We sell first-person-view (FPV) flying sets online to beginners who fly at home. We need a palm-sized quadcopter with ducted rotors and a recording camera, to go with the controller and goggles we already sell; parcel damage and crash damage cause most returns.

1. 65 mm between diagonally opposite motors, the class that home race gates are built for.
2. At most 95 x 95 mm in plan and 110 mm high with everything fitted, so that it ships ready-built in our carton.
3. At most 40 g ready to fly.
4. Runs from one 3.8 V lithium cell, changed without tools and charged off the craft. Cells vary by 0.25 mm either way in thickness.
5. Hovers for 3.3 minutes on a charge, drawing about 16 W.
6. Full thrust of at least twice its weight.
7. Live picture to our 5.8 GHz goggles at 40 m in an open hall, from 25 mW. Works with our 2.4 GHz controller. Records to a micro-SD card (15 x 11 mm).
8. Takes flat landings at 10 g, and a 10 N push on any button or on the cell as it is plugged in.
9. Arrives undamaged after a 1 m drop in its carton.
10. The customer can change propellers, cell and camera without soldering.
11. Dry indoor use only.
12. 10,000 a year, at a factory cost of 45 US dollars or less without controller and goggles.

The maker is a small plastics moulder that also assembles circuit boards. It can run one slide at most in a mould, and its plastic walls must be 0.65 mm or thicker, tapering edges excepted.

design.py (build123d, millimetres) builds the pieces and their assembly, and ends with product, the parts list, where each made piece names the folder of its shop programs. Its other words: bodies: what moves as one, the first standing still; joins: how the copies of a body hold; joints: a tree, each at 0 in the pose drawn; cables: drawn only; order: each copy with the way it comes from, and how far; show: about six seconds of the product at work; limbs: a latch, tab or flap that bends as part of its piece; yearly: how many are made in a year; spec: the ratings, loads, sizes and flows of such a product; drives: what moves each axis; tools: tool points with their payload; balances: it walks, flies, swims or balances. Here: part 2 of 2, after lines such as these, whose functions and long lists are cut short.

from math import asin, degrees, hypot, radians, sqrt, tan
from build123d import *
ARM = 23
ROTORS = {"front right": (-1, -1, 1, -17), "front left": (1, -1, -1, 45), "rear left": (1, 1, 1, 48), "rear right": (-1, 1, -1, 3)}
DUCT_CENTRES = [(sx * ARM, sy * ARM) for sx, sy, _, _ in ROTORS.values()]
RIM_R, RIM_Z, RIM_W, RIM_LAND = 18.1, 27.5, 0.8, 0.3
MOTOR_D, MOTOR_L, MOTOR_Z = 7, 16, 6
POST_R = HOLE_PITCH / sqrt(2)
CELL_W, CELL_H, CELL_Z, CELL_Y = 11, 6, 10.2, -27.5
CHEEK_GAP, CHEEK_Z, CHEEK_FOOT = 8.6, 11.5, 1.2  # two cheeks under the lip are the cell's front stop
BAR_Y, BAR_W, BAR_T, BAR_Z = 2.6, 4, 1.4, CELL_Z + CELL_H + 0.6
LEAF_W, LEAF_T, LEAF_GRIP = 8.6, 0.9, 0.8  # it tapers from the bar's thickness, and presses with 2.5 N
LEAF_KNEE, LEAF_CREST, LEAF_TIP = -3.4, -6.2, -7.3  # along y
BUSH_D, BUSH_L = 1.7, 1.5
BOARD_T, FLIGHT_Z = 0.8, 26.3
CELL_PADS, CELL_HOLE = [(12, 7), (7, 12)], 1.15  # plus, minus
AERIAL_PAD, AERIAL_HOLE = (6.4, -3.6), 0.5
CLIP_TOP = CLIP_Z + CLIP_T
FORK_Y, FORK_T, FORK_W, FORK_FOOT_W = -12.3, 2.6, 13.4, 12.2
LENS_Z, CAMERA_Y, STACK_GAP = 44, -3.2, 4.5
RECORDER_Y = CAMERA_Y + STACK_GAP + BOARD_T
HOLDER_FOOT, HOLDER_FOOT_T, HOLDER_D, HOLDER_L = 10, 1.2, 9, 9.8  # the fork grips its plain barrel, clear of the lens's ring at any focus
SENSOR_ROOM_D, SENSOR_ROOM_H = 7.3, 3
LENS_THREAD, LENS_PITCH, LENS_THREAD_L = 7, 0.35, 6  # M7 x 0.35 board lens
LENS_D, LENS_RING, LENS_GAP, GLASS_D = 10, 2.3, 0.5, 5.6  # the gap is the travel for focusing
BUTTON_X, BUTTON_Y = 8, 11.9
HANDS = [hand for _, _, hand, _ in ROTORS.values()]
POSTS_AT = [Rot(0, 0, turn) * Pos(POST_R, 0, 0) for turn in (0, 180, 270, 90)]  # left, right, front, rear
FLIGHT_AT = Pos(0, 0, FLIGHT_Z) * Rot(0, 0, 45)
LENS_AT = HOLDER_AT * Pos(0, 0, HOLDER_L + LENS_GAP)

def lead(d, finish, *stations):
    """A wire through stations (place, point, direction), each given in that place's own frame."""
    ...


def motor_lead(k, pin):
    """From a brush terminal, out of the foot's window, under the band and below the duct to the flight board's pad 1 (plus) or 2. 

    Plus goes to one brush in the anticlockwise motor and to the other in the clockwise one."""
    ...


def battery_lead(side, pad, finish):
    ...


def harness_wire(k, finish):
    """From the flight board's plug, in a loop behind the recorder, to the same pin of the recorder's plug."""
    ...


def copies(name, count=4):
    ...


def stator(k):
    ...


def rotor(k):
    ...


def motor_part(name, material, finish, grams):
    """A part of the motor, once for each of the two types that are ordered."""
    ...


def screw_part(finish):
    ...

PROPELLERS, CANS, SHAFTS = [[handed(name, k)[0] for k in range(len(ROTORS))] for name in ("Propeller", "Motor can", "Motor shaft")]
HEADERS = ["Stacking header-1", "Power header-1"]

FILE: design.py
LENS, PIGTAIL = "M7 wide-angle board lens", "RG178 coax pigtail with solder ferrule, 50 ohm"
CELL_PLUG = "BT2.0 power plug, two 1 mm banana pins, 9 A"
UP, DOWN, AHEAD, ASTERN = [0, 0, 1], [0, 0, -1], [0, -1, 0], [0, 1, 0]


def spin(*turns):
    """Each rotor's angle after so many turns in its own sense."""
    return {name: 360 * hand * n for name, hand, n in zip(ROTORS, HANDS, turns)}


product = {
    "name": "Mini FPV quadcopter",
    "yearly": 10000,
    "pieces": {
        "Frame": {"folder": "frame", "material": "PP", "finish": "translucent white plastic"},
        "Propeller CCW": {"folder": "propeller_ccw", "material": "PA6", "finish": "#1673c8 plastic"},
        "Propeller CW": {"folder": "propeller_cw", "material": "PA6", "finish": "#1673c8 plastic"},
        "Camera clip": {"folder": "camera_clip", "material": "PA6", "finish": "white plastic"},
        "Antenna sleeve": {"folder": "antenna_sleeve", "material": "brass C360", "finish": "brass"},
        "Flight board": {"folder": "flight_board", "material": "FR4", "finish": "#1d3a2a plastic"},
        "Camera board": {"folder": "camera_board", "material": "FR4", "finish": "black plastic"},
        "Recorder board": {"folder": "recorder_board", "material": "FR4", "finish": "black plastic"},
        **motor_part("Motor can", "steel", "nickel", 0.87),
        **motor_part("Motor cap", "PA6-GF30", "black plastic", 0.08),
        **motor_part("Motor sleeve", "copper", "copper", 0.15),
        **motor_part("Motor magnet", "neodymium", "nickel", 1.14),
        **motor_part("Motor bush", "sintered bronze", "bronze", 0.015),
        **motor_part("Motor brush", "phosphor bronze", "gold", 0.001),
        **motor_part("Motor shaft", "stainless steel 420", "steel", 0.12),
        **motor_part("Motor disc", "PBT-GF30", "white plastic", 0.03),
        **motor_part("Motor commutator", "silver-clad copper", "silver", 0.015),
        **motor_part("Motor winding", "copper", "copper", 0.4),
        **motor_part("Motor washer", "PET", "black plastic", 0.001),
        # Band and grommet are drawn as fitted, the band BAND_GRIP into the straps; free, the band is 6 across and the grommet 7.8 tall
        "Lead band": {"bought": "elastic band 6 x 1.5", "material": "silicone", "finish": "clear", "grams": 0.015},
        "Grommet": {"bought": "damping grommet 4.8 x 7.8, bore 2.8, for 0.8 mm boards", "material": "silicone", "finish": "black rubber", "grams": 0.09},
        "Screw": screw_part("nickel"),
        "Black screw": screw_part("blackened steel"),
        "Signal socket": {"bought": "JST SH socket, 4 pins, top entry", "material": "PA6", "finish": "white plastic", "grams": 0.08},
        "Setup socket": {"bought": "JST SH socket, 3 pins, top entry", "material": "PA6", "finish": "white plastic", "grams": 0.07},
        "Harness plug": {"bought": "JST SH plug, 4 pins", "material": "PA6", "finish": "black plastic", "grams": 0.05},
        "Stacking header": {"bought": "stacking header 2 x 4, 1.27 mm pitch, 4.5 mm", "material": "brass", "finish": "black plastic", "grams": 0.15},
        "Power header": {"bought": "stacking header 2 x 3, 1.27 mm pitch, 4.5 mm", "material": "brass", "finish": "black plastic", "grams": 0.11},
        "Button": {"bought": "side-push tactile switch 3.5 x 2.9, 12 V 50 mA", "material": "PA6", "finish": "black plastic", "grams": 0.03},
        "Card socket": {"bought": "micro-SD socket, push-pull", "material": "stainless steel 304", "finish": "steel", "grams": 0.3},
        "Memory card": {"bought": "micro-SD card", "material": "ABS", "finish": "black plastic", "grams": 0.25},
        "Lens holder": {"bought": "M7 x 0.35 board-lens holder, 10 x 10 foot with two pegs, 9.8 high", "material": "ABS", "finish": "black plastic", "grams": 0.3,
                        "threads": [{"male": False, "d": LENS_THREAD, "pitch": LENS_PITCH, "from": [0, 0, HOLDER_L], "to": [0, 0, SENSOR_ROOM_H]}]},
        "Lens barrel": {"bought": LENS, "material": "PC", "finish": "black plastic", "grams": 0.4,
                        "threads": [{"male": True, "d": LENS_THREAD, "pitch": LENS_PITCH, "from": [0, 0, 0], "to": [0, 0, -LENS_THREAD_L]}]},
        "Lens glass": {"bought": LENS, "material": "glass", "finish": "#14121e plastic", "grams": 0.25},
        "Antenna coax": {"bought": PIGTAIL, "material": "copper", "finish": "copper", "grams": 0.16},
        "Antenna insulation": {"bought": PIGTAIL, "material": "PTFE", "finish": "white plastic", "grams": 0.04},
        "Antenna core": {"bought": PIGTAIL, "material": "copper", "finish": "silver", "grams": 0.02},
        "Antenna ferrule": {"bought": PIGTAIL, "material": "brass", "finish": "tin", "grams": 0.2},
        "Antenna shrink": {"bought": "heat-shrink tube 4.8 mm, 2:1", "material": "rubber", "finish": "black rubber", "grams": 0.13},
        "Battery": {"bought": "LiPo stick battery 1S 3.8 V 260 mAh 30C/60C with BT2.0 socket", "finish": "black plastic", "grams": 6.8},
        "Battery plug": {"bought": CELL_PLUG, "material": "PA6", "finish": "white plastic", "grams": 0.16},
        "Battery pin": {"bought": CELL_PLUG, "material": "brass", "finish": "gold", "grams": 0.07},
    },
    "bodies": {"frame": ["Frame-1"], **{f"{name} rotor": [*rotor(k), PROPELLERS[k]] for k, name in enumerate(ROTORS)}},
    "joins": [
        *[[can, "Frame-1", "press"] for can in CANS],
        *[[propeller, shaft, "press"] for propeller, shaft in zip(PROPELLERS, SHAFTS)],
        *[[band, "Frame-1", "press"] for band in copies("Lead band")],  # stretched on
        *[[grommet, "Flight board-1", "snap"] for grommet in copies("Grommet")],
        *[[socket, "Flight board-1", "solder"] for socket in ("Signal socket-1", "Setup socket-1")],
        ["Lens holder-1", "Camera board-1", "glue"],
        ["Lens barrel-1", "Lens holder-1", "glue"],  # a dab on the thread, once it is focused
        ["Lens holder-1", "Camera clip-1", "snap"],
        ["Antenna ferrule-1", "Camera board-1", "solder"],  # to the ground pads on both faces
        ["Antenna core-1", "Camera board-1", "solder"],  # to the antenna pad
        ["Antenna sleeve-1", "Antenna coax-1", "solder"],
        ["Antenna shrink-1", "Antenna sleeve-1", "press"],  # shrunk on
        *[[header, board, "solder"] for header in HEADERS for board in ("Camera board-1", "Recorder board-1")],
        *[[part, "Recorder board-1", "solder"] for part in (*copies("Button", 2), "Card socket-1", "Signal socket-2")],
        ["Memory card-1", "Card socket-1", "press"],  # held by the socket's contact springs
        *[[plug, socket, "press"] for plug, socket in zip(copies("Harness plug", 2), copies("Signal socket", 2))],  # every plug is held by its sprung contacts
        ["Battery-1", "Frame-1", "clamp"],  # between the cage's sprung leaf and its straps
        ["Battery plug-1", "Battery-1", "press"],
    ],
    "joints": [{"name": name, "type": "hinge", "on": "frame", "moves": f"{name} rotor", "at": [x, y, MOTOR_Z + MOTOR_L - BUSH_L / 2], "axis": UP}
               for name, (x, y) in zip(ROTORS, DUCT_CENTRES)],
    # Direct drive: 0.56 mN m an ampere, 1.3 A rated. At 38,000 rpm, from a cell that sags to 3.3 V, a propeller takes 1 mN m and 1.9 A, and lifts about 19 g
    "drives": [{"joint": name, "by": [CANS[k], SHAFTS[k]], "rated": 0.0007, "peak": 0.001, "speed": 38000 * 6, "brake": False}
               for k, name in enumerate(ROTORS)],
    # The cage's leaf, from free to lifted by the thickest cell
    "limbs": [{"name": "cell leaf", "of": "Frame-1", "box": [[-LEAF_W / 2 - 0.1, LEAF_TIP - 0.5, CELL_Z + CELL_H - 1], [LEAF_W / 2 + 0.1, BAR_Y - 0.1, BAR_Z + BAR_T + 0.1]],
               "at": [0, BAR_Y, BAR_Z + BAR_T / 2], "axis": [-1, 0, 0], "range": [0, 7]}],
    # It carries nothing but its own camera
    "tools": [{"on": "Lens barrel-1", "at": list((LENS_AT * Pos(0, 0, LENS_RING)).position), "payload_kg": 0}],
    "balances": True,
    # Rails
    #   VBAT: the cell, 3.3 to 4.35 V, 4 A in a hover and 9 A in bursts, by the battery leads to the flight board's J5 and J6, its 15 A fuse F1 and its shunt R21
    #   VSYS: VBAT behind the switch Q5, 0.8 A; the guard U7 opens it under 2.4 V. The overlay warns of a low cell well before that
    #   +5V: boost converter U5, 0.4 A, for the overlay chip and, by the harness, the recorder and camera boards
    #   +3V0: low-drop regulator U6, 0.05 A, for processor, gyroscope and receiver; the recorder's converters give its own 3.3 V, 0.35 A, and 1.8 V, 0.2 A
    # Loads
    #   Motors, 1.9 A each and 2.1 A on a fresh cell: low-side transistors Q1 to Q4 (5 A, 20 A pulsed) with flyback diodes, pads J1 to J4, a pair of 28 AWG leads each
    #     Pad 1 of every pair is plus; the CCW and CW motors take it on opposite brushes, and so turn opposite ways
    #     A blocked rotor draws 6 A: the processor reads that at the shunt, by the amplifier U8, and disarms within 0.1 s, in which the winding warms by 12 K
    #   Gyroscope U2, 2.4 GHz receiver U3 with its wire aerial, overlay chip U4: on the processor's SPI buses; cell voltage: by a divider to its ADC
    #   Image sensor and 5.8 GHz transmitter: camera board, by the stacking headers; card and buttons: recorder board
    #   Harness, from J7, pin to pin: ground, 5 V, clean video to the overlay chip, overlaid video back to the transmitter
    # Plugs: the battery's BT2.0 bears 9 A, and 15 A in bursts. The motors have none: plugs small enough bear 1 A, so their leads are soldered on
    # Charging: off the craft, on a charger of its own; the set-up socket J8 carries data and ground only
    # Stop: the controller's arming switch, or loss of its signal, cuts the gates, which resistors hold low; the battery plug isolates
    "cables": [
        *[motor_lead(k, pin) for k in range(len(ROTORS)) for pin in (1, 2)],
        battery_lead(1, CELL_PADS[0], "red plastic"),
        battery_lead(-1, CELL_PADS[1], "black plastic"),
        *[harness_wire(k, f"{colour} plastic") for k, colour in enumerate(("black", "red", "yellow", "white"))],
        lead(1.1, "black plastic", (FLIGHT_AT, (*AERIAL_PAD, BOARD_T), (0, 0, 1)), (Location(), (4.8, 3.6, 29.3), (-1, 0.4, 0.2)),
             (Location(), (-4, 4, 31.6), (-1, 0, 0.15)), (Location(), (-21.5, 4, 32.4), (-1, 0, 0))),
    ],
    "order": [
        {"put": ["Frame-1"]},
        *[{"put": [*stator(k), *rotor(k)], "from": UP, "travel": 25} for k in range(4)],
        {"put": copies("Lead band"), "from": DOWN, "travel": 16},
        {"group": "flight board", "steps": [
            {"put": ["Flight board-1"]},
            {"put": ["Signal socket-1", "Setup socket-1"], "from": UP, "travel": 6},
            *[{"put": [grommet], "from": [round(v / POST_R) for v in place.position], "travel": 8} for grommet, place in zip(copies("Grommet"), POSTS_AT)]]},
        {"put": ["@flight board"], "from": UP, "travel": 15},
        # The motors' leads are soldered now, while the board's top is free
        {"put": ["Harness plug-1"], "from": UP, "travel": 8},
        {"put": ["Camera clip-1"], "from": UP, "travel": 10},
        {"put": [*copies("Screw", 3), "Black screw-1"], "from": UP, "travel": 28},
        {"group": "antenna", "steps": [
            {"put": ["Antenna coax-1", "Antenna insulation-1", "Antenna core-1", "Antenna ferrule-1"]},
            {"put": ["Antenna sleeve-1"], "from": UP, "travel": 26},
            {"put": ["Antenna shrink-1"], "from": UP, "travel": 26}]},
        {"group": "camera", "steps": [
            {"put": ["Recorder board-1"]},
            {"put": [*copies("Button", 2), "Card socket-1", "Signal socket-2"], "from": ASTERN, "travel": 5},
            {"put": HEADERS, "from": AHEAD, "travel": 5},
            {"put": ["Camera board-1"], "from": AHEAD, "travel": 5},
            {"put": ["Lens holder-1"], "from": AHEAD, "travel": 5},
            {"put": ["Lens barrel-1", "Lens glass-1"], "from": AHEAD, "travel": 8},
            {"put": ["@antenna"], "from": UP, "travel": 5}]},
        {"put": ["@camera"], "from": UP, "travel": 25},
        {"put": ["Harness plug-2"], "from": ASTERN, "travel": 8},
        {"put": PROPELLERS, "from": UP, "travel": 12},
        {"put": ["Memory card-1"], "from": [1, 0, 0], "travel": 14},
        {"put": ["Battery-1"], "from": ASTERN, "travel": 70},
        {"put": ["Battery plug-1", *copies("Battery pin", 2)], "from": ASTERN, "travel": 12},
    ],
    "show": [
        {"move": spin(1, 1, 1, 1), "seconds": 1.2},
        {"move": spin(4, 4, 4, 4), "seconds": 1.2, "steady": True},
        {"move": spin(6, 6, 7, 7), "seconds": 1, "steady": True},
        {"move": spin(8, 9, 10, 9), "seconds": 1, "steady": True},
        {"move": spin(11, 11, 13, 11), "seconds": 1, "steady": True},
        {"move": spin(12, 12, 14, 12), "seconds": 1},
    ],
    "spec": {"size": [2 * (ARM + RIM_R), 2 * (ARM + RIM_R), None], "grams": 33, "volts": 3.8, "watts": 16, "run_hours": 0.055,
             "loads": [{"on": "Frame-1", "newtons": 3.3, "way": DOWN, "at": [0, 0, CELL_Z]},
                       {"on": "Frame-1", "newtons": 10, "way": AHEAD, "at": [(CHEEK_GAP + CELL_W) / 4, CELL_Y, CELL_Z + CELL_H / 2]},
                       {"on": "Camera clip-1", "newtons": 17, "way": DOWN, "at": [0, FORK_Y, LENS_Z - HOLDER_D / 2]},
                       {"on": "Camera clip-1", "newtons": 10, "way": DOWN, "at": [BUTTON_X, RECORDER_Y - BOARD_T / 2, CLIP_TOP]}]},
}
